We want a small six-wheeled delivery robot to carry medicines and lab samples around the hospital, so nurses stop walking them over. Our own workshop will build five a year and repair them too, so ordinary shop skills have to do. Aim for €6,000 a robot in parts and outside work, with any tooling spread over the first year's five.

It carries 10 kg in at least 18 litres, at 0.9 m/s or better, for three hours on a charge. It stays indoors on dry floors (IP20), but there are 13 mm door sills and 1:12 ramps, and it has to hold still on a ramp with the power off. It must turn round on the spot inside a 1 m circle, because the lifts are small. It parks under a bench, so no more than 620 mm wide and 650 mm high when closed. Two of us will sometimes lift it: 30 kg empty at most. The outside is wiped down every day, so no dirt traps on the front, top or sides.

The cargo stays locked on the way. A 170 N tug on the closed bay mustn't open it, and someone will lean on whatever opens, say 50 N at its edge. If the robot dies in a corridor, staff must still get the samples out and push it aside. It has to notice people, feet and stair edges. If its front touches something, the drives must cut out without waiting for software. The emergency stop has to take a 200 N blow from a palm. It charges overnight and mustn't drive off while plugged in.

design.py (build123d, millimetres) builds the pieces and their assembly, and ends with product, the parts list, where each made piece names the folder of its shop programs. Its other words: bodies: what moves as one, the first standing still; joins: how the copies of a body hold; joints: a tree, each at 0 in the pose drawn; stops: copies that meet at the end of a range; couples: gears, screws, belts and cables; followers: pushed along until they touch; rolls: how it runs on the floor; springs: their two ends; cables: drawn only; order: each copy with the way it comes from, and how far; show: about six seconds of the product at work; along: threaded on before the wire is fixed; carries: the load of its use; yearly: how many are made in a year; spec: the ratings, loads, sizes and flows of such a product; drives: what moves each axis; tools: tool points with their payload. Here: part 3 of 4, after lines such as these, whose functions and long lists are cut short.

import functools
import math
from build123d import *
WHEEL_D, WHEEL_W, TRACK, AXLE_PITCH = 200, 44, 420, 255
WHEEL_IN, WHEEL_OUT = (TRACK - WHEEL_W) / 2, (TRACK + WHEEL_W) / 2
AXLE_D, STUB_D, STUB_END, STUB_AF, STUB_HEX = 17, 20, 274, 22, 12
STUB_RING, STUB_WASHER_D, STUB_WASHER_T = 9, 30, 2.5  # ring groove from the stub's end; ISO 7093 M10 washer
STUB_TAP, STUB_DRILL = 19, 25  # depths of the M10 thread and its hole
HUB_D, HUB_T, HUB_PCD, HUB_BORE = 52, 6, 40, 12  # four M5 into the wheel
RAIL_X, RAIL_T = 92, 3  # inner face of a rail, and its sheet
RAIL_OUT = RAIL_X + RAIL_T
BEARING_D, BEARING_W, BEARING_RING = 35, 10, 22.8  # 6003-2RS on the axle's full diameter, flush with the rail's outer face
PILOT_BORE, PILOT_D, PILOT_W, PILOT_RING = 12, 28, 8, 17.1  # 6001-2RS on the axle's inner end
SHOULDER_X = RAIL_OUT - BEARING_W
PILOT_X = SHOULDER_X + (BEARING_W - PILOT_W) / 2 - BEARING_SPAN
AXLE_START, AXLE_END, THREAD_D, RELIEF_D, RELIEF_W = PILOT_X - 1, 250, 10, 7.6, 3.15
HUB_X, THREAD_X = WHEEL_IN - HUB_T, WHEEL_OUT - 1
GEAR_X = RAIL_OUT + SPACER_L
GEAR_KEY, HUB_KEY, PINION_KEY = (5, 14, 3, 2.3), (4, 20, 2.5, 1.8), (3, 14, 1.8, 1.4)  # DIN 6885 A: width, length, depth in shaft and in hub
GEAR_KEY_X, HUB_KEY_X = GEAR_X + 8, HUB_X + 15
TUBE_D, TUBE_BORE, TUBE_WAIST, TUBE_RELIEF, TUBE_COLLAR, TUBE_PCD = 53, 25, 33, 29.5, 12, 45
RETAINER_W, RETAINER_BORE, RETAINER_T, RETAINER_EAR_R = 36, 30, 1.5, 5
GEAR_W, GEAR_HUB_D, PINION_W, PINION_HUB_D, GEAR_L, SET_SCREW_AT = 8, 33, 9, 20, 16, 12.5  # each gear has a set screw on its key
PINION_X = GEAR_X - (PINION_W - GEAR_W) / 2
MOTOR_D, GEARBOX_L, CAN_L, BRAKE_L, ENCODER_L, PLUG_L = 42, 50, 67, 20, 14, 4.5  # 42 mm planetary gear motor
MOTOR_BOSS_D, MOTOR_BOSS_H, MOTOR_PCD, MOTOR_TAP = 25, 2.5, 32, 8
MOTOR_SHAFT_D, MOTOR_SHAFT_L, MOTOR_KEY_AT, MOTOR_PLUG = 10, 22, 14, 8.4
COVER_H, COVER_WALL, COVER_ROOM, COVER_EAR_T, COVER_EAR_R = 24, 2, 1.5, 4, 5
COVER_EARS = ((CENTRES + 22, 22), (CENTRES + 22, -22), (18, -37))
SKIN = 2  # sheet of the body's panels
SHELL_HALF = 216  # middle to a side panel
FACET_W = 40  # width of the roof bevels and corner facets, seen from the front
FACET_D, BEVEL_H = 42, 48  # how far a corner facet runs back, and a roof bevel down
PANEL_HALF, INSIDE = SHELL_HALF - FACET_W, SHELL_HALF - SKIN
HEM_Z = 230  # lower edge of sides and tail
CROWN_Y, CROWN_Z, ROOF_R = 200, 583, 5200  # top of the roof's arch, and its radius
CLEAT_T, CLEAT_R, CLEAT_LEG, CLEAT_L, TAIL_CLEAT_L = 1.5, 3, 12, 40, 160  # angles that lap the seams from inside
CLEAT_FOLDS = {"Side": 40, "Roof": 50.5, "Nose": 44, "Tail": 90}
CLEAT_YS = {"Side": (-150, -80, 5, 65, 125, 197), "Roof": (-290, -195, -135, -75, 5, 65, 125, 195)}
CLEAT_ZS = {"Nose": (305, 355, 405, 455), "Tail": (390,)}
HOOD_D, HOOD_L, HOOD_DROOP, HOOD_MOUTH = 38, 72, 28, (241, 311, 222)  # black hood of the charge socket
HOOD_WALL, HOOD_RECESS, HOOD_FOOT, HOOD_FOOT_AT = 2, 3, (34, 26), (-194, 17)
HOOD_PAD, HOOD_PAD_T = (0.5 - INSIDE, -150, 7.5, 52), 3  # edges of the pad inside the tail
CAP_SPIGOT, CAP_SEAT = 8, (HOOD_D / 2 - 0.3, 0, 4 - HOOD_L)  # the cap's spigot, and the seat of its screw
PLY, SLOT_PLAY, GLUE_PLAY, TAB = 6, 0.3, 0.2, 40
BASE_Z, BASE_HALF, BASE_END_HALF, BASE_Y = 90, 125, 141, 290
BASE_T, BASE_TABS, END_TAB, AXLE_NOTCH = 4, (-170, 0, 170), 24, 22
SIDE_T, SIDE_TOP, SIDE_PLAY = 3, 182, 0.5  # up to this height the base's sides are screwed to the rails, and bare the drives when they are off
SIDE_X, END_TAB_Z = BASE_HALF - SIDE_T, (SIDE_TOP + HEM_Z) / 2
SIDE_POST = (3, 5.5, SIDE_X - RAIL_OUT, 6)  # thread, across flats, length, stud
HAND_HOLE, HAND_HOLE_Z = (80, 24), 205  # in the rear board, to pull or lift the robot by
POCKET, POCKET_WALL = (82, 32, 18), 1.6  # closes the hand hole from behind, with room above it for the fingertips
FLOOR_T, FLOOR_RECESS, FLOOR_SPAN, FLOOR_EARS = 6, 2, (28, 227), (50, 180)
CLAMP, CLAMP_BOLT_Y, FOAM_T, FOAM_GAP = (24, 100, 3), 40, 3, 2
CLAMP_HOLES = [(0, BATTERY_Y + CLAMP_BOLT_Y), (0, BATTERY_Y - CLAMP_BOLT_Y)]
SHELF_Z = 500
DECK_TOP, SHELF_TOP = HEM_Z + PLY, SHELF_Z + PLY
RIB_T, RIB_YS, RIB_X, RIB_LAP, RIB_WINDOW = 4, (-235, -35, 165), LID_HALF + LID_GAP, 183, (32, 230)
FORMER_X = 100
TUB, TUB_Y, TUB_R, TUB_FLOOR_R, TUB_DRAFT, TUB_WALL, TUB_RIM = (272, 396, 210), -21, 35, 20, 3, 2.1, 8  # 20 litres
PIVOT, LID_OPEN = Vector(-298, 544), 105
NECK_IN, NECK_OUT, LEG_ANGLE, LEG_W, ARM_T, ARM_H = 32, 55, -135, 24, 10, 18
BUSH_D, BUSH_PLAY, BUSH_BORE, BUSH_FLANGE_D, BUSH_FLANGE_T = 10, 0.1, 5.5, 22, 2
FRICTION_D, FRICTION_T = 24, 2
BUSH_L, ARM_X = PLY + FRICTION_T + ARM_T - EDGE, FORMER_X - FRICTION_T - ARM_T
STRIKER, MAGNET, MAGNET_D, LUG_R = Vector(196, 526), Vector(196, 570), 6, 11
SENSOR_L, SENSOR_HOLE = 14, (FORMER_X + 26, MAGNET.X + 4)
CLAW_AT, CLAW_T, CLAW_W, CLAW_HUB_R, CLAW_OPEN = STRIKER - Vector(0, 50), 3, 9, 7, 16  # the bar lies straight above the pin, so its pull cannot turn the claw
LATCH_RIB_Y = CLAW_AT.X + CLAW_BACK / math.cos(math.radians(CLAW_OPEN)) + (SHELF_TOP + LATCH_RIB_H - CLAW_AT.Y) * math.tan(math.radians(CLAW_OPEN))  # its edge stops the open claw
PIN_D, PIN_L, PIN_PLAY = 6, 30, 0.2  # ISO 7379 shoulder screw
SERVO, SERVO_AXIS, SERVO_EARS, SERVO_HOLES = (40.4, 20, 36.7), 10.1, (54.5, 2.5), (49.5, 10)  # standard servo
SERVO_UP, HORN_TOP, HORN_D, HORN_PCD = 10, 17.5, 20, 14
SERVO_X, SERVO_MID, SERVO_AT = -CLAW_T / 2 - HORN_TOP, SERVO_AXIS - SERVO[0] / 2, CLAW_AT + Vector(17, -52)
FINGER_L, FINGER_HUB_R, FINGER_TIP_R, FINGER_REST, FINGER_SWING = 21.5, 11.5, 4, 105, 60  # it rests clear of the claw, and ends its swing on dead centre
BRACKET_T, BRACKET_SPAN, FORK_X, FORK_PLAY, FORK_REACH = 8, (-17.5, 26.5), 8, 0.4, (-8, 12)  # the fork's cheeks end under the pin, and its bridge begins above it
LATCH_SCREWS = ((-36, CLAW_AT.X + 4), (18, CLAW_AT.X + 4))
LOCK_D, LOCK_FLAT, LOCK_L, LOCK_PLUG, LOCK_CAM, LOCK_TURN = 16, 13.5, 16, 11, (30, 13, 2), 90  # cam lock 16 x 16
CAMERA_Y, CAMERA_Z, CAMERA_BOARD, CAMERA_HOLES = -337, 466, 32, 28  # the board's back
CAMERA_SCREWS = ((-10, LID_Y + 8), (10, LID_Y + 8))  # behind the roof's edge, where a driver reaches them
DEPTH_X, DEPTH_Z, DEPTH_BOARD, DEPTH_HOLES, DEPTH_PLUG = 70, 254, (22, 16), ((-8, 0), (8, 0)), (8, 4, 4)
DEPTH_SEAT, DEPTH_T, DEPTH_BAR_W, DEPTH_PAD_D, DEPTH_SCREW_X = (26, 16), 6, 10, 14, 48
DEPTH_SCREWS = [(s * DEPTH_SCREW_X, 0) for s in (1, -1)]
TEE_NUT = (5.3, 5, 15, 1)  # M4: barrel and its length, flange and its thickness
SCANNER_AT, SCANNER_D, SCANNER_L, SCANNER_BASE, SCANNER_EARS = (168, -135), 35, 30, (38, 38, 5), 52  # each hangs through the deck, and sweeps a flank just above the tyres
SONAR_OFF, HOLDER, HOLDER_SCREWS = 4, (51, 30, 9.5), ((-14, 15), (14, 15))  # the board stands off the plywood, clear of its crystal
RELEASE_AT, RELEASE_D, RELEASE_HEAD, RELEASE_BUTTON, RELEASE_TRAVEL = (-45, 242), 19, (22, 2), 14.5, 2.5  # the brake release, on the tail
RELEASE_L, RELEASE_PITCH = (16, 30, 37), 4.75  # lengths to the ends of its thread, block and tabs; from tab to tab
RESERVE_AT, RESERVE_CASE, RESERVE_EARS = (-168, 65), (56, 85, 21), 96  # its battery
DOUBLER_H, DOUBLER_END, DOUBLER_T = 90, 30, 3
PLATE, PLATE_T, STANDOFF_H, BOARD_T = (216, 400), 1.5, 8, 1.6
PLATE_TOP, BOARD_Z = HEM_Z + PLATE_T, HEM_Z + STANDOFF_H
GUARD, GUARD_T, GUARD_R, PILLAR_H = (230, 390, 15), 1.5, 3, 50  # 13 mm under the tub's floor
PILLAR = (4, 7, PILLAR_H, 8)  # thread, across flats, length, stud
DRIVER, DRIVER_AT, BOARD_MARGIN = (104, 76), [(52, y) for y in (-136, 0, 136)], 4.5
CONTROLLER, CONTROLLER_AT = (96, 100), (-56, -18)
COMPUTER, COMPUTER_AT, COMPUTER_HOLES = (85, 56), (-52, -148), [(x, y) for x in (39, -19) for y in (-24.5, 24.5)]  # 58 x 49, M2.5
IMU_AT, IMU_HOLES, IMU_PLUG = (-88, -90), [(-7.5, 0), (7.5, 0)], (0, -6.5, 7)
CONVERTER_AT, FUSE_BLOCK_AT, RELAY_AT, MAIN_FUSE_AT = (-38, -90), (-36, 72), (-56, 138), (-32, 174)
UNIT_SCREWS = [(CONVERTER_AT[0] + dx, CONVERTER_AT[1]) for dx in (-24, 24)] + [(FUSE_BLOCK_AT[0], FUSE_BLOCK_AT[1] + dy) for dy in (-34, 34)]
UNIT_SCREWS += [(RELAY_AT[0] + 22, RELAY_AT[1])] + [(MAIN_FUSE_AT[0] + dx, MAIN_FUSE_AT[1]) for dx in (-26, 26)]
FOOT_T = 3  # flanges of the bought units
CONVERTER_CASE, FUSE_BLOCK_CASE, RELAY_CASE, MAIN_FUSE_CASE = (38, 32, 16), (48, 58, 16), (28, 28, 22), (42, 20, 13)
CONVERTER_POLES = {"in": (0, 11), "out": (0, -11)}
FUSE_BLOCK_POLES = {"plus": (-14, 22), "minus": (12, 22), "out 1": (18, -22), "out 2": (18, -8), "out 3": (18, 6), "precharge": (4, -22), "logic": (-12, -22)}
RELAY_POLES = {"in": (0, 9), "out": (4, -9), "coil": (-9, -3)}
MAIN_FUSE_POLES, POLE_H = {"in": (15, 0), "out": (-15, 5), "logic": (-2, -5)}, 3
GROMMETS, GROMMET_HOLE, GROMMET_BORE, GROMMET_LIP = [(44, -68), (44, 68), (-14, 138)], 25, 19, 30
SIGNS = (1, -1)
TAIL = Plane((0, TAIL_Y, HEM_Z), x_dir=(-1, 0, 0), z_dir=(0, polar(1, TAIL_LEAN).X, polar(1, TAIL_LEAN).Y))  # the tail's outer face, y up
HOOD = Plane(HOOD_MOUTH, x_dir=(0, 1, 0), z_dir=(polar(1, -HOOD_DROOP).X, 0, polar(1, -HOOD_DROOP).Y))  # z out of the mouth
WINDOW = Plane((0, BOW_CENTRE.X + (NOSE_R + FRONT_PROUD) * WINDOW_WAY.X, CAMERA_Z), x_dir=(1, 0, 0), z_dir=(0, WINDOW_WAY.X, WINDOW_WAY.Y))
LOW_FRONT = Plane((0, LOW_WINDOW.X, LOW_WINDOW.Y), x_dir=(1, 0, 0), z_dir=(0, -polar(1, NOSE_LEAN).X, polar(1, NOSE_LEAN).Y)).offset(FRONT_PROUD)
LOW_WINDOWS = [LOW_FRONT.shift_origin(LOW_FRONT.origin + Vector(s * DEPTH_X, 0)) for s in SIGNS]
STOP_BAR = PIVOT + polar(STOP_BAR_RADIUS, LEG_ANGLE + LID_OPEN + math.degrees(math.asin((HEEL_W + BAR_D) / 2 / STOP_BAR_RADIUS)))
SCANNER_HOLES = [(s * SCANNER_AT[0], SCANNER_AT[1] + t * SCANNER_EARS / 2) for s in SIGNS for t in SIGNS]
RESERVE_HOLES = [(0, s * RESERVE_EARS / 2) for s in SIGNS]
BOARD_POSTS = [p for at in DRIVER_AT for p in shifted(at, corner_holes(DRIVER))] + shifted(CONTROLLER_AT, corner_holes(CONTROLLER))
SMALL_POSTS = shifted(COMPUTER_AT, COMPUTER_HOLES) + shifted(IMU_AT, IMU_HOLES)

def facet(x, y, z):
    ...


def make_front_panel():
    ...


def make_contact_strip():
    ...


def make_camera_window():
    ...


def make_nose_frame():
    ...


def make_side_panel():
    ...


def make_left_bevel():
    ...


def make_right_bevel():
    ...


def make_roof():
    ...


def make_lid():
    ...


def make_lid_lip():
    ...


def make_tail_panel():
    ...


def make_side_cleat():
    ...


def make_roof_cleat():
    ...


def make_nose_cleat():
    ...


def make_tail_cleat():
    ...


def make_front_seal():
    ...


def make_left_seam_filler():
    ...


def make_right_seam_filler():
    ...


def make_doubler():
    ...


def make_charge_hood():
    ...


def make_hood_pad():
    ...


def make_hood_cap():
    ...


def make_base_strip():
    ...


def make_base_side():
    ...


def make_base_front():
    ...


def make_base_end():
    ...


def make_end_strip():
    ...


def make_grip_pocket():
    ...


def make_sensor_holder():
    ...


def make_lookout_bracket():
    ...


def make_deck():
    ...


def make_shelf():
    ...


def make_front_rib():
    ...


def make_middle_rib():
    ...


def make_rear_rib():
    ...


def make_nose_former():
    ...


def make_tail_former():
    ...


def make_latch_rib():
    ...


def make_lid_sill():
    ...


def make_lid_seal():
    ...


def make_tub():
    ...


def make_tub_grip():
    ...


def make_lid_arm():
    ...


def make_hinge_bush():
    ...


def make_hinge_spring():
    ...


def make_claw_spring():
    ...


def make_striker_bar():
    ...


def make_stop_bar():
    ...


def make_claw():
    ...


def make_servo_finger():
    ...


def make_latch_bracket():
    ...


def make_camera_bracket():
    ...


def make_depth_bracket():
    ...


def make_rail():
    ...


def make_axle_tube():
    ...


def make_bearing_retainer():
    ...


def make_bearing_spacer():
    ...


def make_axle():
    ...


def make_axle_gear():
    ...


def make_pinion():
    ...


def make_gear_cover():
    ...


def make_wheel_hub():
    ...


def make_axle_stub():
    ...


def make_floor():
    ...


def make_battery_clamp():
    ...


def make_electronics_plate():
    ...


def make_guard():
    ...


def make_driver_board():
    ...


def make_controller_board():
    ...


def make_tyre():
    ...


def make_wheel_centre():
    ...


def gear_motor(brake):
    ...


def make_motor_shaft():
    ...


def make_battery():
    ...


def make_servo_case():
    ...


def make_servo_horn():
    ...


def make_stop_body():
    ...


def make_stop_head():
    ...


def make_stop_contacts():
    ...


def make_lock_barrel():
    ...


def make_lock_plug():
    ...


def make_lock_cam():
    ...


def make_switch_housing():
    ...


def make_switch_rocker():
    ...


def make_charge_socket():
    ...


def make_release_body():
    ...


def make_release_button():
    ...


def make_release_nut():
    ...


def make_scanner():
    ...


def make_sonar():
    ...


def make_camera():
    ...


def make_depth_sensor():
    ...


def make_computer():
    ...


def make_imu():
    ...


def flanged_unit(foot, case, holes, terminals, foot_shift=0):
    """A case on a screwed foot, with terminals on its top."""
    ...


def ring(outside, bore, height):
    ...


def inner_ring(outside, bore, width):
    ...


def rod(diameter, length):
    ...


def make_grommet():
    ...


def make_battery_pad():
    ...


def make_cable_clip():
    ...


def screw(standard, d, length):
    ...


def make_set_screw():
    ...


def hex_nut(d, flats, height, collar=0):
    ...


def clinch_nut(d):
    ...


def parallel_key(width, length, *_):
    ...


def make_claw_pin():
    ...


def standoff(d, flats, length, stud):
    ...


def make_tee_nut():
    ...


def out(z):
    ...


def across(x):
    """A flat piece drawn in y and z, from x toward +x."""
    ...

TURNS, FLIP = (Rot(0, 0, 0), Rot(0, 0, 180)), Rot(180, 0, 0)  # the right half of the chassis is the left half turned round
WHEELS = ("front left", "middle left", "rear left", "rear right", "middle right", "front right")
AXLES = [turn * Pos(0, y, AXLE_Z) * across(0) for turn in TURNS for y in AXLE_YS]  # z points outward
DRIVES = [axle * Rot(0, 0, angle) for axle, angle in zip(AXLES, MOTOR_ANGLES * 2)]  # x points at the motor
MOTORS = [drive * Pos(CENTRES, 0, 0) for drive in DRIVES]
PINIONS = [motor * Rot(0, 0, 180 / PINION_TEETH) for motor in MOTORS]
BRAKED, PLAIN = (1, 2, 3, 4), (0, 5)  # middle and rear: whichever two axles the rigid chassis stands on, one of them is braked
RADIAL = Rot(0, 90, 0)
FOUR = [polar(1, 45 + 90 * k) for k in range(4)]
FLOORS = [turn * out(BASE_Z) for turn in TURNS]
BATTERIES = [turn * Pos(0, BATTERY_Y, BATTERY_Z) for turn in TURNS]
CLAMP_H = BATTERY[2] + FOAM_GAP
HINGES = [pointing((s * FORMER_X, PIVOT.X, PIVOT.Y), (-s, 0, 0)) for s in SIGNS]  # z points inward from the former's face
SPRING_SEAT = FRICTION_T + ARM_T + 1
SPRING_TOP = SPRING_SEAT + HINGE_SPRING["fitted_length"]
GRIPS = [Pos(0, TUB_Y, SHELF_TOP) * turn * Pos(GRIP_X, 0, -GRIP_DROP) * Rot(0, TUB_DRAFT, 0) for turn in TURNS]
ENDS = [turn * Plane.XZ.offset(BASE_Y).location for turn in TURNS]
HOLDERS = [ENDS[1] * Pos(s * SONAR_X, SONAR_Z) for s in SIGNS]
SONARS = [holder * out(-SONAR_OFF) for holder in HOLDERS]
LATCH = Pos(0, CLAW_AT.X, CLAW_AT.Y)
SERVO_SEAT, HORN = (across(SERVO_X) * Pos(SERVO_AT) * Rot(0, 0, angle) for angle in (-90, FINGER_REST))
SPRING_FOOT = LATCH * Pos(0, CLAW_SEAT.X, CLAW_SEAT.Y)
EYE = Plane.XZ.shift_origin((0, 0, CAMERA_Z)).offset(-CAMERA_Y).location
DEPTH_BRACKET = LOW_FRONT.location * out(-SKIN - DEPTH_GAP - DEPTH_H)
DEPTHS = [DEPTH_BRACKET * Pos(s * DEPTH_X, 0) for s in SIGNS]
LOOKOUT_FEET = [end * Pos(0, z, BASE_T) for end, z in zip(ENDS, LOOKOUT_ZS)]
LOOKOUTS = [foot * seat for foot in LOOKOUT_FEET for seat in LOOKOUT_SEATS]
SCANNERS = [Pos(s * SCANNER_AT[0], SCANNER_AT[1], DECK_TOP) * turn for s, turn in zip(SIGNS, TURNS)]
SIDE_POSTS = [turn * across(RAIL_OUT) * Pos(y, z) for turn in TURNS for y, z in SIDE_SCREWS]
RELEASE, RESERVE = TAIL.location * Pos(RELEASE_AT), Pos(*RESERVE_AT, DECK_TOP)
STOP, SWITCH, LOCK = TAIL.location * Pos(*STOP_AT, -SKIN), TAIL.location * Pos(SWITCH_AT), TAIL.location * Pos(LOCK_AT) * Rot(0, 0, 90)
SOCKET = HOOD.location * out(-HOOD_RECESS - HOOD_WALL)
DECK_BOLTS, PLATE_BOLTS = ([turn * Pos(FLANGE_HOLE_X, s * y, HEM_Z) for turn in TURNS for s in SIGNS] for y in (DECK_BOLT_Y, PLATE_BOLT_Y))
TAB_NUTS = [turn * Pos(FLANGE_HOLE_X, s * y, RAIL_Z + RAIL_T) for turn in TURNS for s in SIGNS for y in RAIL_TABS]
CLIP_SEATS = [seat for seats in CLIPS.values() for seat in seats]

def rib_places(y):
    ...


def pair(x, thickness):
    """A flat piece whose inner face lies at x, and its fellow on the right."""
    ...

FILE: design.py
def cleat_places(kind):
    """The cleats of one kind, left and then right, each on a chord of its seam."""
    side, bevel = facet(SHELL_HALF, 0, 400), facet(PANEL_HALF + FACET_W / 2, 0, CROWN_Z - BEVEL_H / 2)
    first, second = {"Side": (side, bevel), "Roof": (bevel, facet(0, 0, CROWN_Z)), "Nose": (side, facet(198, -350, 400)), "Tail": (side, facet(*TAIL.from_local_coords((0, 100))))}[kind]
    seam = max((edge for edge in first.edges() if any(edge.is_same(other) for other in second.edges())), key=lambda edge: edge.length)
    cuts = [Plane.XZ.offset(-y) for y in CLEAT_YS.get(kind, ())] + [Plane.XY.offset(z) for z in CLEAT_ZS.get(kind, ())]
    places = []
    for s in SIGNS:
        for cut in cuts:
            middle = sum((Vector(seam.intersect(cut.offset(end * CLEAT_L / 2))[0]) for end in SIGNS), Vector()) / 2
            inward, other = -first.normal_at(middle), -second.normal_at(middle)
            middle, inward, leg = (Vector(s * v.X, v.Y, v.Z) for v in (middle, inward, other - inward * other.dot(inward)))
            places.append(Plane(middle, x_dir=leg, z_dir=leg.cross(inward)).location)
    return places


if __name__ == "__main__":
    here = Location()
    rail, tube, spacer, axle, gear, pinion, cover = make_rail(), make_axle_tube(), make_bearing_spacer(), make_axle(), make_axle_gear(), make_pinion(), make_gear_cover()
    hub, stub, tyre, centre, shaft, motor, braked = make_wheel_hub(), make_axle_stub(), make_tyre(), make_wheel_centre(), make_motor_shaft(), gear_motor(0), gear_motor(BRAKE_L)
    bearing = ring(BEARING_D, BEARING_RING + 0.6, BEARING_W), inner_ring(BEARING_RING, AXLE_D, BEARING_W)
    pilot = ring(PILOT_D, PILOT_RING + 0.6, PILOT_W), inner_ring(PILOT_RING, PILOT_BORE, PILOT_W)
    retainer, set_screw, pillar, grip, window = make_bearing_retainer(), make_set_screw(), standoff(*PILLAR), make_tub_grip(), make_camera_window()
    gear_key, hub_key, stub_washer = parallel_key(*GEAR_KEY), parallel_key(*HUB_KEY), ring(STUB_WASHER_D, 10.5, STUB_WASHER_T)
    floor, battery, clamp, pad, driver, grommet = make_floor(), make_battery(), make_battery_clamp(), make_battery_pad(), make_driver_board(), make_grommet()
    side, base_side, sonar, arm, bush, hinge_spring = make_side_panel(), make_base_side(), make_sonar(), make_lid_arm(), make_hinge_bush(), make_hinge_spring()
    front_rib, middle_rib, rear_rib, nose_former, tail_former = make_front_rib(), make_middle_rib(), make_rear_rib(), make_nose_former(), make_tail_former()
    sill, seal, holder, lock_nut = make_lid_sill(), make_lid_seal(), make_sensor_holder(), hex_nut(5, 8, 4.7, 1.5)
    washer4, washer, large_washer, friction_washer = ring(9, 4.3, 0.8), ring(10, 5.3, 1), ring(15, 5.3, 1), ring(FRICTION_D, BUSH_D + 0.5, FRICTION_T)
    clinch3, clinch4, clinch5, post, small_post = clinch_nut(3), clinch_nut(4), clinch_nut(5), ring(4.2, 3, STANDOFF_H), ring(4.2, 2.5, STANDOFF_H)
    clip, depth_sensor, lookout, scanner, tee_nut = make_cable_clip(), make_depth_sensor(), make_lookout_bracket(), make_scanner(), make_tee_nut()
    pinion_key, base_strip, side_post, washer3, lock_nut3 = parallel_key(*PINION_KEY), make_base_strip(), standoff(*SIDE_POST), ring(7, 3.2, 0.5), hex_nut(3, 5.5, 2.4, 1.5)
    side_cleat, roof_cleat, nose_cleat, tail_cleat = make_side_cleat(), make_roof_cleat(), make_nose_cleat(), make_tail_cleat()
    end_strip = make_end_strip()
    assembly = Compound(children=[
        *[turn * rail for turn in TURNS],  # Rail
        *[place * tube for place in AXLES[:3]],  # Axle tube
        *[place * Pos(p * TUBE_PCD / 2) * out(RAIL_OUT) * screw("ISO7380", 4, 12) for place in AXLES for p in FOUR[1::2]],  # Tube screw
        *[place * axle for place in DRIVES],  # Axle
        *[place * out(SHOULDER_X) * bearing[0] for place in AXLES],  # Bearing outer ring
        *[place * out(SHOULDER_X) * bearing[1] for place in AXLES],  # Bearing inner ring
        *[place * out(PILOT_X) * pilot[0] for place in AXLES],  # Pilot bearing outer ring
        *[place * out(PILOT_X) * pilot[1] for place in AXLES],  # Pilot bearing inner ring
        *[place * out(RAIL_OUT) * Rot(0, 0, 45) * retainer for place in AXLES],  # Bearing retainer
        *[place * Pos(p * TUBE_PCD / 2) * out(RAIL_OUT + RETAINER_T) * screw("ISO7380", 4, 12) for place in AXLES for p in FOUR[::2]],  # Retainer screw
        *[place * out(GEAR_X) * FLIP * spacer for place in AXLES],  # Bearing spacer
        *[place * Pos(AXLE_D / 2 - GEAR_KEY[2], 0, GEAR_KEY_X) * RADIAL * gear_key for place in DRIVES],  # Gear key
        *[place * out(GEAR_X) * gear for place in DRIVES],  # Axle gear
        *[place * Pos(AXLE_D / 2 - GEAR_KEY[2] + GEAR_KEY[0] + 6, 0, GEAR_X + SET_SCREW_AT) * RADIAL * set_screw for place in DRIVES],  # Gear set screw
        *[place * Pos(HUB_BORE / 2 - HUB_KEY[2], 0, HUB_KEY_X) * RADIAL * hub_key for place in DRIVES],  # Hub key
        *[place * out(HUB_X) * hub for place in DRIVES],  # Wheel hub
        *[place * Pos(p * HUB_PCD / 2) * out(HUB_X) * FLIP * screw("ISO7380", 5, 16) for place in DRIVES for p in FOUR],  # Hub screw
        *[place * out(TRACK / 2) * centre for place in DRIVES],  # Wheel centre
        *[place * out(TRACK / 2) * tyre for place in DRIVES],  # Tyre
        *[place * out(WHEEL_OUT) * stub_washer for place in DRIVES],  # Stub washer
        *[place * out(WHEEL_OUT + STUB_WASHER_T) * stub for place in DRIVES],  # Axle stub
        *[MOTORS[k] * out(RAIL_X) * motor for k in PLAIN],  # Gear motor
        *[PINIONS[k] * out(RAIL_X) * shaft for k in PLAIN],  # Gear motor shaft
        *[MOTORS[k] * out(RAIL_X) * braked for k in BRAKED],  # Brake motor
        *[PINIONS[k] * out(RAIL_X) * shaft for k in BRAKED],  # Brake motor shaft
        *[place * Pos(p * MOTOR_PCD / 2) * out(RAIL_OUT) * screw("ISO7380", 4, 10) for place in MOTORS for p in FOUR],  # Motor screw
        *[place * Pos(MOTOR_SHAFT_D / 2 - PINION_KEY[2], 0, RAIL_X + MOTOR_KEY_AT) * RADIAL * pinion_key for place in PINIONS],  # Pinion key
        *[place * out(PINION_X) * pinion for place in PINIONS],  # Pinion
        *[place * Pos(MOTOR_SHAFT_D / 2 - PINION_KEY[2] + PINION_KEY[0] + 6, 0, PINION_X + SET_SCREW_AT) * RADIAL * set_screw for place in PINIONS],  # Pinion set screw
        *[place * out(RAIL_OUT) * cover for place in DRIVES],  # Gear cover
        *[place * Pos(x, y, RAIL_OUT + COVER_EAR_T) * screw("ISO7380", 3, 8) for place in DRIVES for x, y in COVER_EARS],  # Cover screw
        *[place * out(-RAIL_T) * FLIP * clinch5 for place in DECK_BOLTS],  # Deck nut
        *[place * out(-RAIL_T) * FLIP * clinch4 for place in PLATE_BOLTS],  # Plate nut
        *[place * clinch4 for place in TAB_NUTS],  # Floor nut
        *[place * floor for place in FLOORS],  # Floor
        *[place * out(-RAIL_T - FLOOR_T - 0.8) * washer4 for place in TAB_NUTS],  # Floor washer
        *[place * out(-RAIL_T - FLOOR_T - 0.8) * FLIP * screw("ISO7380", 4, 16) for place in TAB_NUTS],  # Floor screw
        *[place * battery for place in BATTERIES],  # Battery
        *[place * out(CLAMP_H) * pad for place in BATTERIES],  # Battery pad
        *[place * out(CLAMP_H) * clamp for place in BATTERIES],  # Battery clamp
        *[place * Pos(x, y, -1) * washer for place in FLOORS for x, y in CLAMP_HOLES],  # Clamp washer
        *[place * Pos(x, y, -1) * FLIP * screw("ISO4762", 5, 120) for place in FLOORS for x, y in CLAMP_HOLES],  # Clamp bolt
        *[place * Pos(0, s * CLAMP_BOLT_Y, CLAMP_H + CLAMP[2]) * lock_nut for place in BATTERIES for s in SIGNS],  # Clamp nut

        out(HEM_Z) * make_electronics_plate(),  # Electronics plate-1
        *[place * out(PLATE_T) * pillar for place in PLATE_BOLTS],  # Pillar
        out(PLATE_TOP + PILLAR_H) * make_guard(),  # Guard-1
        *[place * out(PLATE_T + PILLAR_H + GUARD_T) * screw("ISO7380", 4, 8) for place in PLATE_BOLTS],  # Guard screw
        *[Pos(x, y, HEM_Z) * grommet for x, y in GROMMETS],  # Grommet
        *[Pos(x, y, HEM_Z) * post for x, y in BOARD_POSTS],  # Board standoff
        *[Pos(x, y, HEM_Z) * small_post for x, y in SMALL_POSTS],  # Small standoff
        *[Pos(x, y, HEM_Z) * FLIP * clinch3 for x, y in UNIT_SCREWS],  # Unit nut
        *[Pos(x, y, BOARD_Z) * driver for x, y in DRIVER_AT],  # Driver board
        Pos(*CONTROLLER_AT, BOARD_Z) * make_controller_board(),  # Controller board-1
        Pos(*COMPUTER_AT, BOARD_Z) * make_computer(),  # Computer-1
        Pos(*IMU_AT, BOARD_Z) * make_imu(),  # Inertial unit-1
        Pos(*CONVERTER_AT, PLATE_TOP) * flanged_unit((58, 32), CONVERTER_CASE, [(-24, 0), (24, 0)], CONVERTER_POLES.values()),  # Converter-1
        Pos(*FUSE_BLOCK_AT, PLATE_TOP) * flanged_unit((48, 78), FUSE_BLOCK_CASE, [(0, -34), (0, 34)], FUSE_BLOCK_POLES.values()),  # Fuse block-1
        Pos(*RELAY_AT, PLATE_TOP) * flanged_unit((40, 16), RELAY_CASE, [(22, 0)], RELAY_POLES.values(), 6.5),  # Relay-1
        Pos(*MAIN_FUSE_AT, PLATE_TOP) * flanged_unit((62, 20), MAIN_FUSE_CASE, [(-26, 0), (26, 0)], MAIN_FUSE_POLES.values()),  # Main fuse-1
        *[Pos(x, y, BOARD_Z + BOARD_T) * screw("ISO7380", 3, 6) for x, y in BOARD_POSTS],  # Board screw
        *[Pos(x, y, BOARD_Z + BOARD_T) * screw("ISO7045", 2.5, 6) for x, y in SMALL_POSTS],  # Small screw
        *[Pos(x, y, PLATE_TOP + FOOT_T) * screw("ISO7380", 3, 8) for x, y in UNIT_SCREWS],  # Unit screw
        out(HEM_Z) * make_deck(),  # Deck-1
        *[place * out(PLY) * washer for place in DECK_BOLTS],  # Deck washer
        *[place * out(PLY + 1) * screw("ISO7380", 5, 16) for place in DECK_BOLTS],  # Deck screw
        *[place * base_strip for place in pair(BASE_HALF - BASE_T, BASE_T)],  # Base strip
        *[place * side_post for place in SIDE_POSTS],  # Side post
        *[place * base_side for place in pair(SIDE_X, SIDE_T)],  # Base side
        *[place * out(BASE_HALF - RAIL_OUT) * washer3 for place in SIDE_POSTS],  # Side washer
        *[place * out(BASE_HALF - RAIL_OUT + 0.5) * screw("ISO7380", 3, 8) for place in SIDE_POSTS],  # Side screw
        ENDS[0] * make_base_front(),  # Base front-1
        ENDS[1] * make_base_end(),  # Base end-1
        *[turn * Pos(0, BASE_Y, BASE_Z) * end_strip for turn in TURNS[::-1]],  # End strip
        ENDS[1] * Pos(0, HAND_HOLE_Z + (POCKET[1] - HAND_HOLE[1]) / 2) * make_grip_pocket(),  # Grip pocket-1
        *[place * sonar for place in SONARS],  # Ultrasonic sensor
        *[place * holder for place in HOLDERS],  # Sensor holder
        *[place * Pos(x, y, BASE_T) * screw("TAPPING", 3.5, 13) for place in HOLDERS for x, y in HOLDER_SCREWS],  # Holder screw
        *[place * lookout for place in LOOKOUT_FEET],  # Lookout bracket
        *[place * depth_sensor for place in LOOKOUTS],  # Drop sensor
        *[place * Pos(x, y, BOARD_T) * screw("TAPPING", 2.2, 6.5) for place in LOOKOUTS for x, y in DEPTH_HOLES],  # Drop sensor screw
        *[place * scanner for place in SCANNERS],  # Laser scanner
        *[Pos(x, y, HEM_Z) * FLIP * screw("ISO7380", 3, 10) for x, y in SCANNER_HOLES],  # Scanner screw
        RESERVE * flanged_unit((16, RESERVE_EARS + 10), RESERVE_CASE, RESERVE_HOLES, []),  # Reserve battery-1
        *[RESERVE * Pos(x, y, -PLY - 0.5) * washer3 for x, y in RESERVE_HOLES],  # Reserve washer
        *[RESERVE * Pos(x, y, -PLY - 0.5) * FLIP * screw("ISO7380", 3, 16) for x, y in RESERVE_HOLES],  # Reserve screw
        *[RESERVE * Pos(x, y, FOOT_T) * lock_nut3 for x, y in RESERVE_HOLES],  # Reserve nut
        out(SHELF_Z) * make_shelf(),  # Shelf-1
        *[place * front_rib for place in rib_places(RIB_YS[0])],  # Front rib
        *[place * middle_rib for place in rib_places(RIB_YS[1])],  # Middle rib
        *[place * rear_rib for place in rib_places(RIB_YS[2])],  # Rear rib
        *[place * nose_former for place in pair(FORMER_X, PLY)],  # Nose former
        *[place * tail_former for place in pair(FORMER_X, PLY)],  # Tail former
        Pos(0, LATCH_RIB_Y + PLY, SHELF_TOP) * Plane.XZ.location * make_latch_rib(),  # Latch rib-1
        *[place * sill for place in pair(RIB_X - PLY, PLY)],  # Lid sill
        *[place * seal for place in pair(RIB_X - PLY, PLY)],  # Lid seal
        *[plane.location * clip for _, plane in CLIP_SEATS],  # Cable clip
        Pos(0, TUB_Y, SHELF_TOP) * make_tub(),  # Tub-1
        *[place * grip for place in GRIPS],  # Tub grip
        here * make_contact_strip(),  # Contact strip-1
        here * make_front_panel(),  # Front panel-1
        WINDOW.location * window,  # Camera window-1
        *[plane.location * window for plane in LOW_WINDOWS],  # Sensor window
        here * make_nose_frame(),  # Nose frame-1
        *[place * side for place in pair(INSIDE, SKIN)],  # Side panel
        here * make_left_bevel(),  # Left bevel-1
        here * make_right_bevel(),  # Right bevel-1
        here * make_roof(),  # Roof-1
        TAIL.location * out(-SKIN) * make_tail_panel(),  # Tail panel-1
        *[place * side_cleat for place in cleat_places("Side")],  # Side cleat
        *[place * roof_cleat for place in cleat_places("Roof")],  # Roof cleat
        *[place * nose_cleat for place in cleat_places("Nose")],  # Nose cleat
        *[place * tail_cleat for place in cleat_places("Tail")],  # Tail cleat
        here * make_left_seam_filler(),  # Left seam filler-1
        here * make_right_seam_filler(),  # Right seam filler-1
        here * make_front_seal(),  # Front seal-1
        STOP * out(-DOUBLER_T) * make_doubler(),  # Doubler-1
        TAIL.location * out(-SKIN - HOOD_PAD_T) * make_hood_pad(),  # Hood pad-1
        here * make_lid(),  # Lid-1
        here * make_lid_lip(),  # Lid lip-1
        *[place * arm for place in pair(ARM_X, ARM_T)],  # Lid arm
        across(0) * Pos(STRIKER) * make_striker_bar(),  # Striker bar-1
        across(ARM_X + ARM_T - 3) * Pos(MAGNET) * rod(MAGNET_D, 3),  # Lid magnet-1
        across(FORMER_X) * Pos(MAGNET) * rod(MAGNET_D, SENSOR_L),  # Lid sensor-1
        *[place * out(-PLY) * bush for place in HINGES],  # Hinge bush
        *[place * friction_washer for place in HINGES],  # Friction washer
        *[place * out(z) * large_washer for place in HINGES for z in (SPRING_SEAT - 1, SPRING_TOP)],  # Hinge washer
        *[place * out(SPRING_SEAT) * hinge_spring for place in HINGES],  # Hinge spring
        *[place * out(SPRING_TOP + 1) * screw("ISO4762", 5, 55) for place in HINGES],  # Hinge screw
        *[place * out(-PLY - BUSH_FLANGE_T) * FLIP * lock_nut for place in HINGES],  # Hinge nut
        across(0) * Pos(STOP_BAR) * make_stop_bar(),  # Stop bar-1
        LATCH * make_latch_bracket(),  # Latch bracket-1
        SERVO_SEAT * make_servo_case(),  # Latch servo-1
        HORN * make_servo_horn(),  # Servo horn-1
        *[SERVO_SEAT * Pos(SERVO_MID + a * SERVO_HOLES[0] / 2, b * SERVO_HOLES[1] / 2, SERVO_EARS[1]) * screw("TAPPING", 2.9, 9.5) for a in SIGNS for b in SIGNS],  # Servo screw
        HORN * out(HORN_TOP) * make_servo_finger(),  # Servo finger-1
        *[HORN * Pos(s * HORN_PCD / 2, 0, HORN_TOP + CLAW_T) * screw("ISO7380", 3, 6) for s in SIGNS],  # Finger screw
        LATCH * across(-CLAW_T / 2) * make_claw(),  # Claw-1
        SPRING_FOOT * make_claw_spring(),  # Claw spring-1
        LATCH * across(FORK_X - PIN_L) * make_claw_pin(),  # Claw pin-1
        LATCH * across(FORK_X - PIN_L) * FLIP * lock_nut,  # Claw nut-1
        LOCK * make_lock_barrel(),  # Lock barrel-1
        LOCK * make_lock_plug(),  # Lock plug-1
        LOCK * make_lock_cam(),  # Lock cam-1
        LOCK * out(-SKIN) * FLIP * hex_nut(LOCK_D, 19, 2.5),  # Lock nut-1
        DEPTH_BRACKET * make_depth_bracket(),  # Depth bracket-1
        *[place * depth_sensor for place in DEPTHS],  # Depth sensor
        *[place * Pos(x, y, BOARD_T) * screw("TAPPING", 2.2, 6.5) for place in DEPTHS for x, y in DEPTH_HOLES],  # Sensor screw
        *[LOW_FRONT.location * Pos(x, y, -SKIN - TEE_NUT[3]) * FLIP * tee_nut for x, y in DEPTH_SCREWS],  # Foot nut
        *[DEPTH_BRACKET * Pos(x, y, -DEPTH_T) * FLIP * screw("ISO7380", 4, 8) for x, y in DEPTH_SCREWS],  # Foot screw
        EYE * make_camera_bracket(),  # Camera bracket-1
        EYE * make_camera(),  # Camera-1
        *[EYE * Pos(a * CAMERA_HOLES / 2, b * CAMERA_HOLES / 2, BOARD_T) * screw("TAPPING", 2.2, 6.5) for a in SIGNS for b in SIGNS],  # Camera screw
        *[Pos(x, y, SHELF_TOP) * screw("TAPPING", 3.5, 13) for x, y in LATCH_SCREWS + CAMERA_SCREWS],  # Bracket screw
        STOP * make_stop_body(),  # Stop button body-1
        STOP * make_stop_head(),  # Stop button head-1
        STOP * out(-DOUBLER_T - 6) * ring(29, 22, 6),  # Stop button nut-1
        STOP * make_stop_contacts(),  # Stop button contacts-1
        SWITCH * make_switch_housing(),  # Master switch-1
        SWITCH * out(1) * Rot(0, -10, 0) * make_switch_rocker(),  # Master switch rocker-1
        RELEASE * make_release_body(),  # Brake release body-1
        RELEASE * make_release_button(),  # Brake release button-1
        RELEASE * make_release_nut(),  # Brake release nut-1
        HOOD.location * make_charge_hood(),  # Charge hood-1
        HOOD.location * out(-HOOD_L) * make_hood_cap(),  # Hood cap-1
        HOOD.location * Pos(CAP_SEAT) * RADIAL * screw("TAPPING", 2.2, 6.5),  # Cap screw-1
        SOCKET * make_charge_socket(),  # Charge socket-1
        SOCKET * out(HOOD_WALL) * hex_nut(16, 18, 2),  # Charge socket nut-1
    ])


# ======== The product
def copies(name, first, last=None):
    return [f"{name}-{n}" for n in range(first, (last or first) + 1)]


def share(name, k, each=1):
    """The copies of a piece that belong to the k-th wheel, rail or battery."""
    return copies(name, k * each + 1, (k + 1) * each)


def put(names, way, travel, **more):
    return {"put": [names] if isinstance(names, str) else names, "from": list(way), "travel": travel, **more}


def thread(male, d, pitch, start, end):
    return {"male": male, "d": d, "pitch": pitch, "from": list(start), "to": list(end)}


def tapped_four(d, pitch, pcd, z, depth):
    return [thread(False, d, pitch, p * pcd / 2 + Vector(0, 0, z), p * pcd / 2 + Vector(0, 0, z + depth)) for p in FOUR]


def standoff_threads(pitch, d, _, length, stud):
    return [thread(True, d, pitch, (0, 0, 0), (0, 0, -stud)), thread(False, d, pitch, (0, 0, length), (0, 0, length - stud - 1))]


def made(material, finish, *names, **more):
    return {name: {"folder": name.lower().replace(" ", "_"), "material": material, "finish": finish, **more} for name in names}


def bought(what, *names, **more):
    return {name: {"bought": what, **more} for name in names}


def unit(what, name, material, finish, grams, **more):
    return bought(what, name, material=material, finish=finish, grams=grams, **more)


UP, DOWN, FRONT, BACK, LEFT, RIGHT = (0, 0, 1), (0, 0, -1), (0, -1, 0), (0, 1, 0), (1, 0, 0), (-1, 0, 0)
OUTWARD, INWARD = [LEFT] * 3 + [RIGHT] * 3, [RIGHT] * 3 + [LEFT] * 3
WHITE, BLACK, PLYWOOD = "#f4f3f1 plastic", "#17181a plastic", "#c8a06a wood"
GEAR_MOTOR = "planetary gear motor 42 mm, 24 V, 2.9 A, 51:1, 140 rpm, 2.7 N m rated and 8 N m for a short time, keyed shaft, with Hall encoder"
BRAKE_MOTOR = GEAR_MOTOR + " and spring-applied brake 24 V 0.25 A"
# The wheels come with plain bosses; four M5 brass inserts are melted into each, and are drawn as its tapped holes
WHEEL = "wheel 200 x 44, bore 20, ten-spoke polypropylene centre with a solid rubber tyre"
STOP_BUTTON = "emergency stop switch for a 22.3 hole, red mushroom 40, latching, two normally closed contacts 24 V 3 A"
ROCKER = "snap-in master switch with rocker, 21 x 15, one pole, 24 V 10 A"
LATCH_SERVO = "standard servo 40 x 20, metal gears, two ball bearings, 5 V, 1 N m and 1.5 A stalled, with disc horn"
CAM_LOCK = "keyed cam lock, barrel M16 x 16, quarter turn, with a screwed-on cam of 30"  # the staff's key opens the lid when the power has failed
CHARGE_SOCKET = "GX16 panel socket, 3 pins, 7 A"  # plus, minus, and the interlock, which the charger's plug links to minus
RELEASE_SWITCH = "panel push button 19 mm, momentary, flush, 5 A"
DEPTH_SENSOR = "time-of-flight depth sensor board VL53L7CX, 8 x 8 zones over 60 x 60 degrees, I2C, with regulator, 5 V 0.1 A"
FILLER = "white two-part methacrylate resin, gap-filling, cured bead"
MOTOR_NAMES = [f"Brake motor-{BRAKED.index(k) + 1}" if k in BRAKED else f"Gear motor-{PLAIN.index(k) + 1}" for k in range(6)]
SHAFT_NAMES = [name.replace("-", " shaft-") for name in MOTOR_NAMES]
RIBS, BEVELS, FILLERS = [f"{place} rib" for place in ("Front", "Middle", "Rear")], ("Left bevel-1", "Right bevel-1"), ("Left seam filler-1", "Right seam filler-1")
CLEATS = {kind: [share(f"{kind} cleat", k, len(places)) for k in range(2)] for kind, places in (CLEAT_YS | CLEAT_ZS).items()}

PIECES = {
    **made("ABS", WHITE, "Nose frame", "Side panel", "Left bevel", "Right bevel", "Roof", "Lid", "Tail panel", "Hood pad", "Lid arm", "Tub", "Tub grip", "Guard"),
    **made("ABS", WHITE, *[f"{kind} cleat" for kind in CLEAT_FOLDS]),
    **made("ABS", "#121316 matt paint", "Front panel"),
    **made("acrylic", "#121316 clear", "Camera window", "Sensor window", folder="camera_window"),
    **made("plywood", PLYWOOD, "Base side", "Base strip", "Base front", "Base end", "End strip", "Floor", "Deck", "Shelf", *RIBS, "Nose former", "Tail former", "Lid sill", "Latch rib"),
    **made("aluminium 5052-H32", "aluminium", "Rail", "Electronics plate", "Battery clamp", "Doubler"),
    **made("aluminium 6061-T6", "aluminium", "Axle tube", "Bearing spacer", "Striker bar", "Stop bar"),
    **made("aluminium 6061-T6", "black anodised", "Wheel hub"),
    **made("aluminium 6061-T6", "black anodised", "Axle stub", threads=[thread(False, THREAD_D, 1.5, (0, 0, 0), (0, 0, STUB_TAP))]),
    **made("alloy steel 42CrMo4", "blackened steel", "Axle", threads=[thread(True, THREAD_D, 1.5, (0, 0, THREAD_X + RELIEF_W), (0, 0, AXLE_END))]),
    **made("steel C45", "blackened steel", "Pinion"),
    **made("aluminium 7075-T6", "dark grey anodised", "Axle gear"),
    **made("brass C360", "brass", "Hinge bush"),
    **made("stainless steel 304", "stainless steel", "Claw", "Servo finger", "Bearing retainer"),
    **made("spring steel", "steel", "Hinge spring", "Claw spring"),
    **made("PETG", BLACK, "Gear cover", "Latch bracket", "Camera bracket", "Depth bracket", "Lookout bracket", "Grip pocket", "Sensor holder", "Charge hood", "Hood cap"),
    **made("FR4", "green plastic", "Driver board", "Controller board"),
    **unit(WHEEL, "Wheel centre", "PP", BLACK, 190, threads=tapped_four(5, 0.8, HUB_PCD, -WHEEL_W / 2, 14)),
    **unit(WHEEL, "Tyre", "rubber", "#1b1c1e rubber", 430),
    **unit(GEAR_MOTOR, "Gear motor", "steel", "zinc steel", 700, threads=tapped_four(4, 0.7, MOTOR_PCD, 0, -MOTOR_TAP)),
    **unit(GEAR_MOTOR, "Gear motor shaft", "steel", "steel", 18),
    **unit(BRAKE_MOTOR, "Brake motor", "steel", "zinc steel", 870, threads=tapped_four(4, 0.7, MOTOR_PCD, 0, -MOTOR_TAP)),
    **unit(BRAKE_MOTOR, "Brake motor shaft", "steel", "steel", 18),
    **unit("lithium iron phosphate battery 12.8 V 10 Ah, 20 A steady and 50 A peak, fit for series use, with protection board and thermistor", "Battery", "ABS", "#2b5fa8 plastic", 1200),
    **unit("self-adhesive foam pad 60 x 24 x 3", "Battery pad", "foam", "dark grey rubber", 0.6),
    **unit("self-adhesive soft open-cell foam strip 6 x 6, 3 kPa", "Lid seal", "foam", "dark grey rubber", 1),
    **unit("self-adhesive cable clip for 3 to 5 mm", "Cable clip", "PA6", "white plastic", 0.8),
    **unit("rubber grommet 25 x 19 x 1.5", "Grommet", "rubber", "black rubber", 2.5),
    **unit("single-board computer 85 x 56 with Wi-Fi, 5 V 3 A", "Computer", "FR4", "green plastic", 52),
    **unit("inertial module, 6 axes, I2C, 3.3 V", "Inertial unit", "FR4", "blue plastic", 3),
    **unit("DC converter 24 V to 5 V 5 A, potted", "Converter", "aluminium", "aluminium", 55),
    **unit("blade fuse block with minus bus, 32 V, with three fuses of 15 A and one of 1 A", "Fuse block", "PA6", BLACK, 70),
    **unit("relay 24 V coil 1.6 W, 40 A contact", "Relay", "PA6", BLACK, 35),
    **unit("battery fuse holder, 32 V, with fuses of 30 A and 5 A", "Main fuse", "PA6", BLACK, 28),
    **unit("ultrasonic range module HC-SR04, 5 V 15 mA", "Ultrasonic sensor", "FR4", "#303236 plastic", 9),
    **unit(DEPTH_SENSOR, "Depth sensor", "FR4", BLACK, 2),
    **unit(DEPTH_SENSOR, "Drop sensor", "FR4", BLACK, 2),
    **unit("laser range scanner 38 x 38 x 35, 360 degrees, 12 m, class 1, USB, 5 V 0.2 A", "Laser scanner", "PC", BLACK, 47,
           threads=[thread(False, 3, 0.5, (0, s * SCANNER_EARS / 2, 0), (0, s * SCANNER_EARS / 2, SCANNER_BASE[2])) for s in SIGNS]),
    **unit("self-adhesive safety contact strip 6 x 4, 950 long in three lengths wired in series, closes at 10 N within 1 mm, 8.2 kOhm end resistor, 5 V", "Contact strip", "rubber", "black rubber", 23),
    **unit("battery holder with lid and three primary 9 V lithium blocks, each with its own protection and thermistor, 27 V 1 A", "Reserve battery", "ABS", BLACK, 132),
    **unit(FILLER, "Left seam filler", "resin", WHITE, 4),
    **unit(FILLER, "Right seam filler", "resin", WHITE, 4),
    **unit("black low-modulus polyurethane sealant, 20 Shore A, cured bead", "Front seal", "rubber", "#121316 rubber", 15),
    **unit("white low-modulus polyurethane sealant, 20 Shore A, cured bead", "Lid lip", "rubber", "#f4f3f1 rubber", 9),
    **unit("USB camera board 32 x 32 with M12 lens, 5 V 0.2 A", "Camera", "FR4", BLACK, 14),
    **unit("Hall switch in a 6 mm barrel, 5 V 5 mA", "Lid sensor", "PA6", BLACK, 2),
    **unit(LATCH_SERVO, "Latch servo", "ABS", BLACK, 52),
    **unit(LATCH_SERVO, "Servo horn", "aluminium", "aluminium", 4, threads=[thread(False, 3, 0.5, (s * HORN_PCD / 2, 0, HORN_TOP), (s * HORN_PCD / 2, 0, HORN_TOP - 3.5)) for s in SIGNS]),
    **unit(STOP_BUTTON, "Stop button body", "PA6", "yellow plastic", 14, threads=[thread(True, 22, 1.5, (0, 0, 0), (0, 0, -13))]),
    **unit(STOP_BUTTON, "Stop button head", "PA6", "red plastic", 14),
    **unit(STOP_BUTTON, "Stop button nut", "PA6", BLACK, 4, threads=[thread(False, 22, 1.5, (0, 0, 0), (0, 0, 6))]),
    **unit(STOP_BUTTON, "Stop button contacts", "PA6", BLACK, 28),
    **unit(CAM_LOCK, "Lock barrel", "zinc", "chrome", 11.6, threads=[thread(True, LOCK_D, 1, (0, 0, 0), (0, 0, -LOCK_L))]),
    **unit(CAM_LOCK, "Lock plug", "zinc", "zinc steel", 9),
    **unit(CAM_LOCK, "Lock cam", "steel", "zinc steel", 7.5),
    **unit(CAM_LOCK, "Lock nut", "steel", "zinc steel", 2.2, threads=[thread(False, LOCK_D, 1, (0, 0, 0), (0, 0, 2.5))]),
    **unit(RELEASE_SWITCH, "Brake release body", "stainless steel 304", "stainless steel", 21.6, threads=[thread(True, RELEASE_D, 1, (0, 0, 0), (0, 0, -RELEASE_L[0]))]),
    **unit(RELEASE_SWITCH, "Brake release button", "stainless steel 304", "stainless steel", 3.6),
    **unit(RELEASE_SWITCH, "Brake release nut", "brass", "nickel", 4.2, threads=[thread(False, RELEASE_D, 1, (0, 0, -SKIN), (0, 0, -SKIN - 3))]),
    **unit(ROCKER, "Master switch", "PA6", BLACK, 3),
    **unit(ROCKER, "Master switch rocker", "PA6", BLACK, 1),
    **unit(CHARGE_SOCKET, "Charge socket", "zinc", "nickel", 9, threads=[thread(True, 16, 1, (0, 0, 0), (0, 0, 11.5))]),
    **unit(CHARGE_SOCKET, "Charge socket nut", "brass", "nickel", 1.5, threads=[thread(False, 16, 1, (0, 0, 0), (0, 0, 2))]),
    **unit("shoulder screw 6 x 30, M5, ISO 7379, 12.9", "Claw pin", "alloy steel 12.9", "blackened steel", 10.4, threads=[thread(True, 5, 0.8, (0, 0, -2.4), (0, 0, -9.5))]),
    **unit("male-female hexagon standoff M4 x 50 + 8, 7 across flats, aluminium", "Pillar", "aluminium", "aluminium", 5.7, threads=standoff_threads(0.7, *PILLAR)),
    **unit("male-female hexagon standoff M3 x 27 + 6, 5.5 across flats, aluminium", "Side post", "aluminium", "aluminium", 1.9, threads=standoff_threads(0.5, *SIDE_POST)),
    **unit("tee nut M4 x 6 with a plain round flange, for bonding", "Foot nut", "steel", "zinc steel", 1.8, threads=[thread(False, 4, 0.7, (0, 0, TEE_NUT[1]), (0, 0, -TEE_NUT[3]))]),
    **unit("vulcanised fibre friction washer 24 x 10.5 x 2", "Friction washer", "phenolic laminate", "#7a3b2a plastic", 1),
    **unit("parallel key DIN 6885 A 5 x 5 x 14", "Gear key", "steel C45", "steel", 2.5),
    **unit("parallel key DIN 6885 A 4 x 4 x 20", "Hub key", "steel C45", "steel", 2.4),
    **unit("parallel key DIN 6885 A 3 x 3 x 14", "Pinion key", "steel C45", "steel", 0.9),
    **unit("large washer ISO 7093 M10", "Stub washer", "steel", "blackened steel", 12),
    **unit("large washer ISO 7093 M5", "Hinge washer", "steel", "zinc steel", 1.2),
    # Machine screws without a lock nut, the set screws and the axle stubs go in with medium threadlocker, kept off the plastics; it is not listed as a join
    **bought("BEARING 6003", "Bearing outer ring", "Bearing inner ring"),
    **bought("BEARING 6001", "Pilot bearing outer ring", "Pilot bearing inner ring"),
    **bought("ISO7380 M3x6", "Board screw", "Finger screw"),
    **bought("ISO7380 M3x8", "Cover screw", "Unit screw", "Side screw"),
    **bought("ISO7380 M3x10", "Scanner screw"),
    **bought("ISO7380 M3x16", "Reserve screw"),
    **bought("ISO7380 M4x8", "Guard screw", "Foot screw"),
    **bought("ISO7380 M4x10", "Motor screw"),
    **bought("ISO7380 M4x12", "Tube screw", "Retainer screw"),
    **bought("ISO7380 M4x16", "Floor screw"),
    **bought("ISO7380 M5x16", "Hub screw", "Deck screw"),
    **bought("ISO4762 M5x55", "Hinge screw"),
    **bought("ISO4762 M5x120", "Clamp bolt"),
    **bought("ISO7045 M2.5x6", "Small screw"),
    **bought("ISO4026 M4x6", "Gear set screw", "Pinion set screw"),
    **bought("ISO10511 M3", "Reserve nut"),
    **bought("ISO7040 M5", "Clamp nut", "Hinge nut", "Claw nut"),
    **bought("ISO7089 M3", "Side washer", "Reserve washer"),
    **bought("ISO7089 M4", "Floor washer"),
    **bought("ISO7089 M5", "Clamp washer", "Deck washer"),
    **bought("TAPPING 2.2x6.5", "Camera screw", "Sensor screw", "Drop sensor screw", "Cap screw"),
    **bought("TAPPING 2.9x9.5", "Servo screw"),
    **bought("TAPPING 3.5x13", "Bracket screw", "Holder screw"),
    **bought("CLINCH M3", "Unit nut"),
    **bought("CLINCH M4", "Plate nut", "Floor nut"),
    **bought("CLINCH M5", "Deck nut"),
    **bought("STANDOFF M3x8", "Board standoff"),
    **bought("STANDOFF M2.5x8", "Small standoff"),
    **bought("MAGNET 6x3", "Lid magnet"),
}

BODIES = {"chassis": copies("Rail", 1, 2), "lid": ["Lid-1", "Lid lip-1", *copies("Lid arm", 1, 2), "Striker bar-1", "Lid magnet-1"], "claw": ["Claw-1"],
          "finger": ["Servo horn-1", "Servo finger-1", *copies("Finger screw", 1, 2)], "lock cam": ["Lock plug-1", "Lock cam-1"], "stop head": ["Stop button head-1"], "rocker": ["Master switch rocker-1"],
          "release button": ["Brake release button-1"]}
JOINS, JOINTS = [], []
for k, wheel in enumerate(WHEELS):
    n = k + 1
    BODIES[f"{wheel} wheel"] = [f"{name}-{n}" for name in ("Axle", "Bearing spacer", "Gear key", "Axle gear", "Gear set screw", "Hub key", "Wheel hub", "Wheel centre", "Tyre", "Stub washer", "Axle stub")]
    BODIES[f"{wheel} wheel"] += [f"Bearing inner ring-{n}", f"Pilot bearing inner ring-{n}", *share("Hub screw", k, 4)]
    BODIES[f"{wheel} motor"] = [SHAFT_NAMES[k], f"Pinion key-{n}", f"Pinion-{n}", f"Pinion set screw-{n}"]
    JOINS += [[f"{name} inner ring-{n}", f"Axle-{n}", "press"] for name in ("Bearing", "Pilot bearing")]
    JOINTS += [{"name": f"{wheel} {part}", "type": "hinge", "on": "chassis", "moves": f"{wheel} {part}", "at": list((place * out(RAIL_X)).position), "axis": LEFT}
               for part, place in (("wheel", AXLES[k]), ("motor", MOTORS[k]))]
JOINTS += [
    {"name": "latch", "type": "hinge", "on": "chassis", "moves": "claw", "at": list(LATCH.position), "axis": RIGHT, "range": [0, CLAW_OPEN]},
    {"name": "release", "type": "hinge", "on": "chassis", "moves": "finger", "at": list(HORN.position), "axis": LEFT, "range": [0, FINGER_SWING]},
    {"name": "key", "type": "hinge", "on": "chassis", "moves": "lock cam", "at": list(LOCK.position), "axis": list(TAIL.z_dir), "range": [0, LOCK_TURN], "holds_by": ["Lock barrel-1", "Lock plug-1"]},
    {"name": "lid", "type": "hinge", "on": "chassis", "moves": "lid", "at": [0, PIVOT.X, PIVOT.Y], "axis": LEFT, "range": [0, LID_OPEN], "after": {"release": FINGER_SWING},
     "holds_by": ["Friction washer-1", "Lid arm-1"]},
    {"name": "stop button", "type": "slide", "on": "chassis", "moves": "stop head", "at": list(STOP.position), "axis": list(-TAIL.z_dir), "range": [0, 5],
     "holds_by": ["Stop button body-1", "Stop button head-1"]},
    {"name": "brake release", "type": "slide", "on": "chassis", "moves": "release button", "at": list(RELEASE.position), "axis": list(-TAIL.z_dir), "range": [0, RELEASE_TRAVEL],
     "holds_by": ["Brake release body-1", "Brake release button-1"]},
    {"name": "master switch", "type": "hinge", "on": "chassis", "moves": "rocker", "at": list((SWITCH * out(1)).position), "axis": list(TAIL.y_dir), "range": [0, 20],
     "holds_by": ["Master switch-1", "Master switch rocker-1"]}]

# Glue is wood glue within the frame, an elastic sealant between panels and plywood, and gap-filling methacrylate elsewhere.
# The white panels are joined by cleats that lap their seams from inside, and by the filler that closes the seams.
SEAMS = [{"Side": (side, bevel), "Roof": (bevel, "Roof-1"), "Nose": (side, "Nose frame-1"), "Tail": (side, "Tail panel-1")} for side, bevel in zip(copies("Side panel", 1, 2), BEVELS)]

for k in range(2):
    n = k + 1
    JOINS += [[nut, f"Rail-{n}", "press"] for nut in share("Deck nut", k, 2) + share("Plate nut", k, 2) + share("Floor nut", k, 4)]
    JOINS += [[a, b, "glue"] for a, b in (
        (f"Battery pad-{n}", f"Battery clamp-{n}"), *[(f"Base strip-{n}", board) for board in ("Deck-1", "Base front-1", "Base end-1")],
        *[(f"{piece}-{n}", board) for piece in (*RIBS, "Nose former", "Tail former", "Side panel") for board in ("Deck-1", "Shelf-1")],
        *[(f"{rib}-{n}", panel) for rib in RIBS for panel in (f"Lid sill-{n}", f"Side panel-{n}", BEVELS[k], "Roof-1")],
        *[(name, panel) for kind, panels in SEAMS[k].items() for name in CLEATS[kind][k] for panel in panels],
        *[(FILLERS[k], panel) for panel in ("Nose frame-1", f"Side panel-{n}", BEVELS[k], "Roof-1", "Tail panel-1")],
        (f"Lid sill-{n}", "Shelf-1"), ("Latch rib-1", f"Tail former-{n}"), ("Doubler-1", f"Tail former-{n}"),
        (f"Lid seal-{n}", f"Lid sill-{n}"), ("Stop bar-1", f"Nose former-{n}"), ("Contact strip-1", f"Nose former-{n}"), ("Roof-1", f"Nose former-{n}"),
        ("Nose frame-1", f"Nose former-{n}"), ("Tail panel-1", f"Tail former-{n}"), (f"Lid arm-{n}", "Lid-1"), (f"Lid arm-{n}", "Striker bar-1"),
        (f"Friction washer-{n}", f"Nose former-{n}"), (f"Tub grip-{n}", "Tub-1"), (f"Sensor window-{n}", "Front panel-1"), (f"Lookout bracket-{n}", ("Base front-1", "Base end-1")[k]),
        (f"End strip-{n}", ("Base front-1", "Base end-1")[k]))]
JOINS += [[piece, "Deck-1", "glue"] for piece in ("Base front-1", "Nose frame-1", "Tail panel-1", "Contact strip-1")] + [[piece, "Shelf-1", "glue"] for piece in ("Nose frame-1", "Tail panel-1")]
JOINS += [["Front seal-1", panel, "glue"] for panel in ("Front panel-1", "Nose frame-1", "Roof-1")] + [[nut, "Front panel-1", "glue"] for nut in copies("Foot nut", 1, 2)]
JOINS += [[name, "Electronics plate-1", "press"] for name in copies("Board standoff", 1, 16) + copies("Small standoff", 1, 6) + copies("Unit nut", 1, 7)]
JOINS += [[a, b, "glue"] for a, b in (("Contact strip-1", "Front panel-1"), ("Camera window-1", "Front panel-1"), ("Doubler-1", "Tail panel-1"), ("Charge hood-1", "Tail panel-1"),
                                      ("Hood pad-1", "Tail panel-1"), ("Grip pocket-1", "Base end-1"), ("Latch rib-1", "Shelf-1"), ("Lid magnet-1", "Lid arm-1"), ("Lid sensor-1", "Tail former-1"),
                                      ("Lid lip-1", "Lid-1"))]
JOINS += [[f"Cable clip-{n}", board, "glue"] for n, (board, _) in enumerate(CLIP_SEATS, 1)]
JOINS += [["Master switch-1", "Tail panel-1", "snap"], ["Tub-1", "Shelf-1", "rests"]]


def way(place, axis=UP):
    """A direction of a place, in the robot's frame."""
    return [round(v, 6) for v in (place * Pos(*axis)).position - place.position]


def axle_steps(k):
    n = k + 1
    bearing, pilot = ([f"{name} {which} ring-{n}" for which in ("outer", "inner")] for name in ("Bearing", "Pilot bearing"))
    return [{"group": f"axle {n}", "steps": [{"put": [f"Axle-{n}"]}, put(bearing, OUTWARD[k], 170), put(pilot, INWARD[k], 12)]},
            put(f"@axle {n}", OUTWARD[k], 85), put(f"Bearing retainer-{n}", OUTWARD[k], 160), put(share("Retainer screw", k, 2), OUTWARD[k], 15)]


def rail_steps(k):
    wheels = range(3 * k, 3 * k + 3)
    return [{"group": f"rail {k + 1}", "steps": [
        {"put": [f"Rail-{k + 1}"]}, put(share("Deck nut", k, 2) + share("Plate nut", k, 2), DOWN, 5), put(share("Floor nut", k, 4), UP, 5),
        *[put([MOTOR_NAMES[w], SHAFT_NAMES[w]], INWARD[w], 30) for w in wheels], put(share("Motor screw", k, 12), OUTWARD[3 * k], 15)]},
        put(f"@rail {k + 1}", OUTWARD[3 * k], 200), put(share("Tube screw", k, 6), OUTWARD[3 * k], 15)]


def gear_steps(k):
    n, radial, keyway = k + 1, way(DRIVES[k], LEFT), way(PINIONS[k], LEFT)
    return [put(f"Bearing spacer-{n}", OUTWARD[k], 160), put(f"Gear key-{n}", radial, 4), put(f"Axle gear-{n}", OUTWARD[k], 160), put(f"Gear set screw-{n}", radial, 6),
            put(f"Pinion key-{n}", keyway, 3), put(f"Pinion-{n}", OUTWARD[k], 20), put(f"Pinion set screw-{n}", keyway, 8),  # the teeth are greased before the cover goes on
            put(f"Gear cover-{n}", OUTWARD[k], 160), put(share("Cover screw", k, 3), OUTWARD[k], 10)]


def battery_steps(k):
    n = k + 1
    return [{"group": f"clamp {n}", "steps": [{"put": [f"Battery clamp-{n}"]}, put(f"Battery pad-{n}", DOWN, 5)]},
            {"group": f"battery {n}", "steps": [
                {"put": [f"Floor-{n}"]}, put(f"Battery-{n}", UP, 10), put(share("Clamp washer", k, 2), DOWN, 5), put(share("Clamp bolt", k, 2), DOWN, 125), put(f"@clamp {n}", UP, 20),
                put(share("Clamp nut", k, 2), UP, 20)]},
            put(f"@battery {n}", DOWN, 130)]


def hinge_steps(k):
    n, (inward, outward) = k + 1, (RIGHT, LEFT)[::SIGNS[k]]
    return [put(f"Hinge bush-{n}", outward, 20),
            {"group": f"hinge {n}", "steps": [
                {"put": [f"Hinge screw-{n}"]}, put(f"Hinge washer-{2 * n}", outward, 56), put(f"Hinge spring-{n}", outward, 56), put(f"Hinge washer-{2 * n - 1}", outward, 35)]},
            put(f"@hinge {n}", inward, 35), put(f"Hinge nut-{n}", outward, 14)]


def side_steps(k):
    outward = (LEFT, RIGHT)[k]
    return [{"group": f"side {k + 1}", "steps": [{"put": [f"Side panel-{k + 1}"]}, put(CLEATS["Side"][k] + CLEATS["Nose"][k] + CLEATS["Tail"][k], (RIGHT, LEFT)[k], 5)]},
            put(f"@side {k + 1}", outward, 20)]


def bevel_steps(k):
    return [{"group": f"bevel {k + 1}", "steps": [{"put": [BEVELS[k]]}, put(CLEATS["Roof"][k], (-SIGNS[k], 0, -1), 5)]}, put(f"@bevel {k + 1}", (SIGNS[k], 0, 1), 20)]
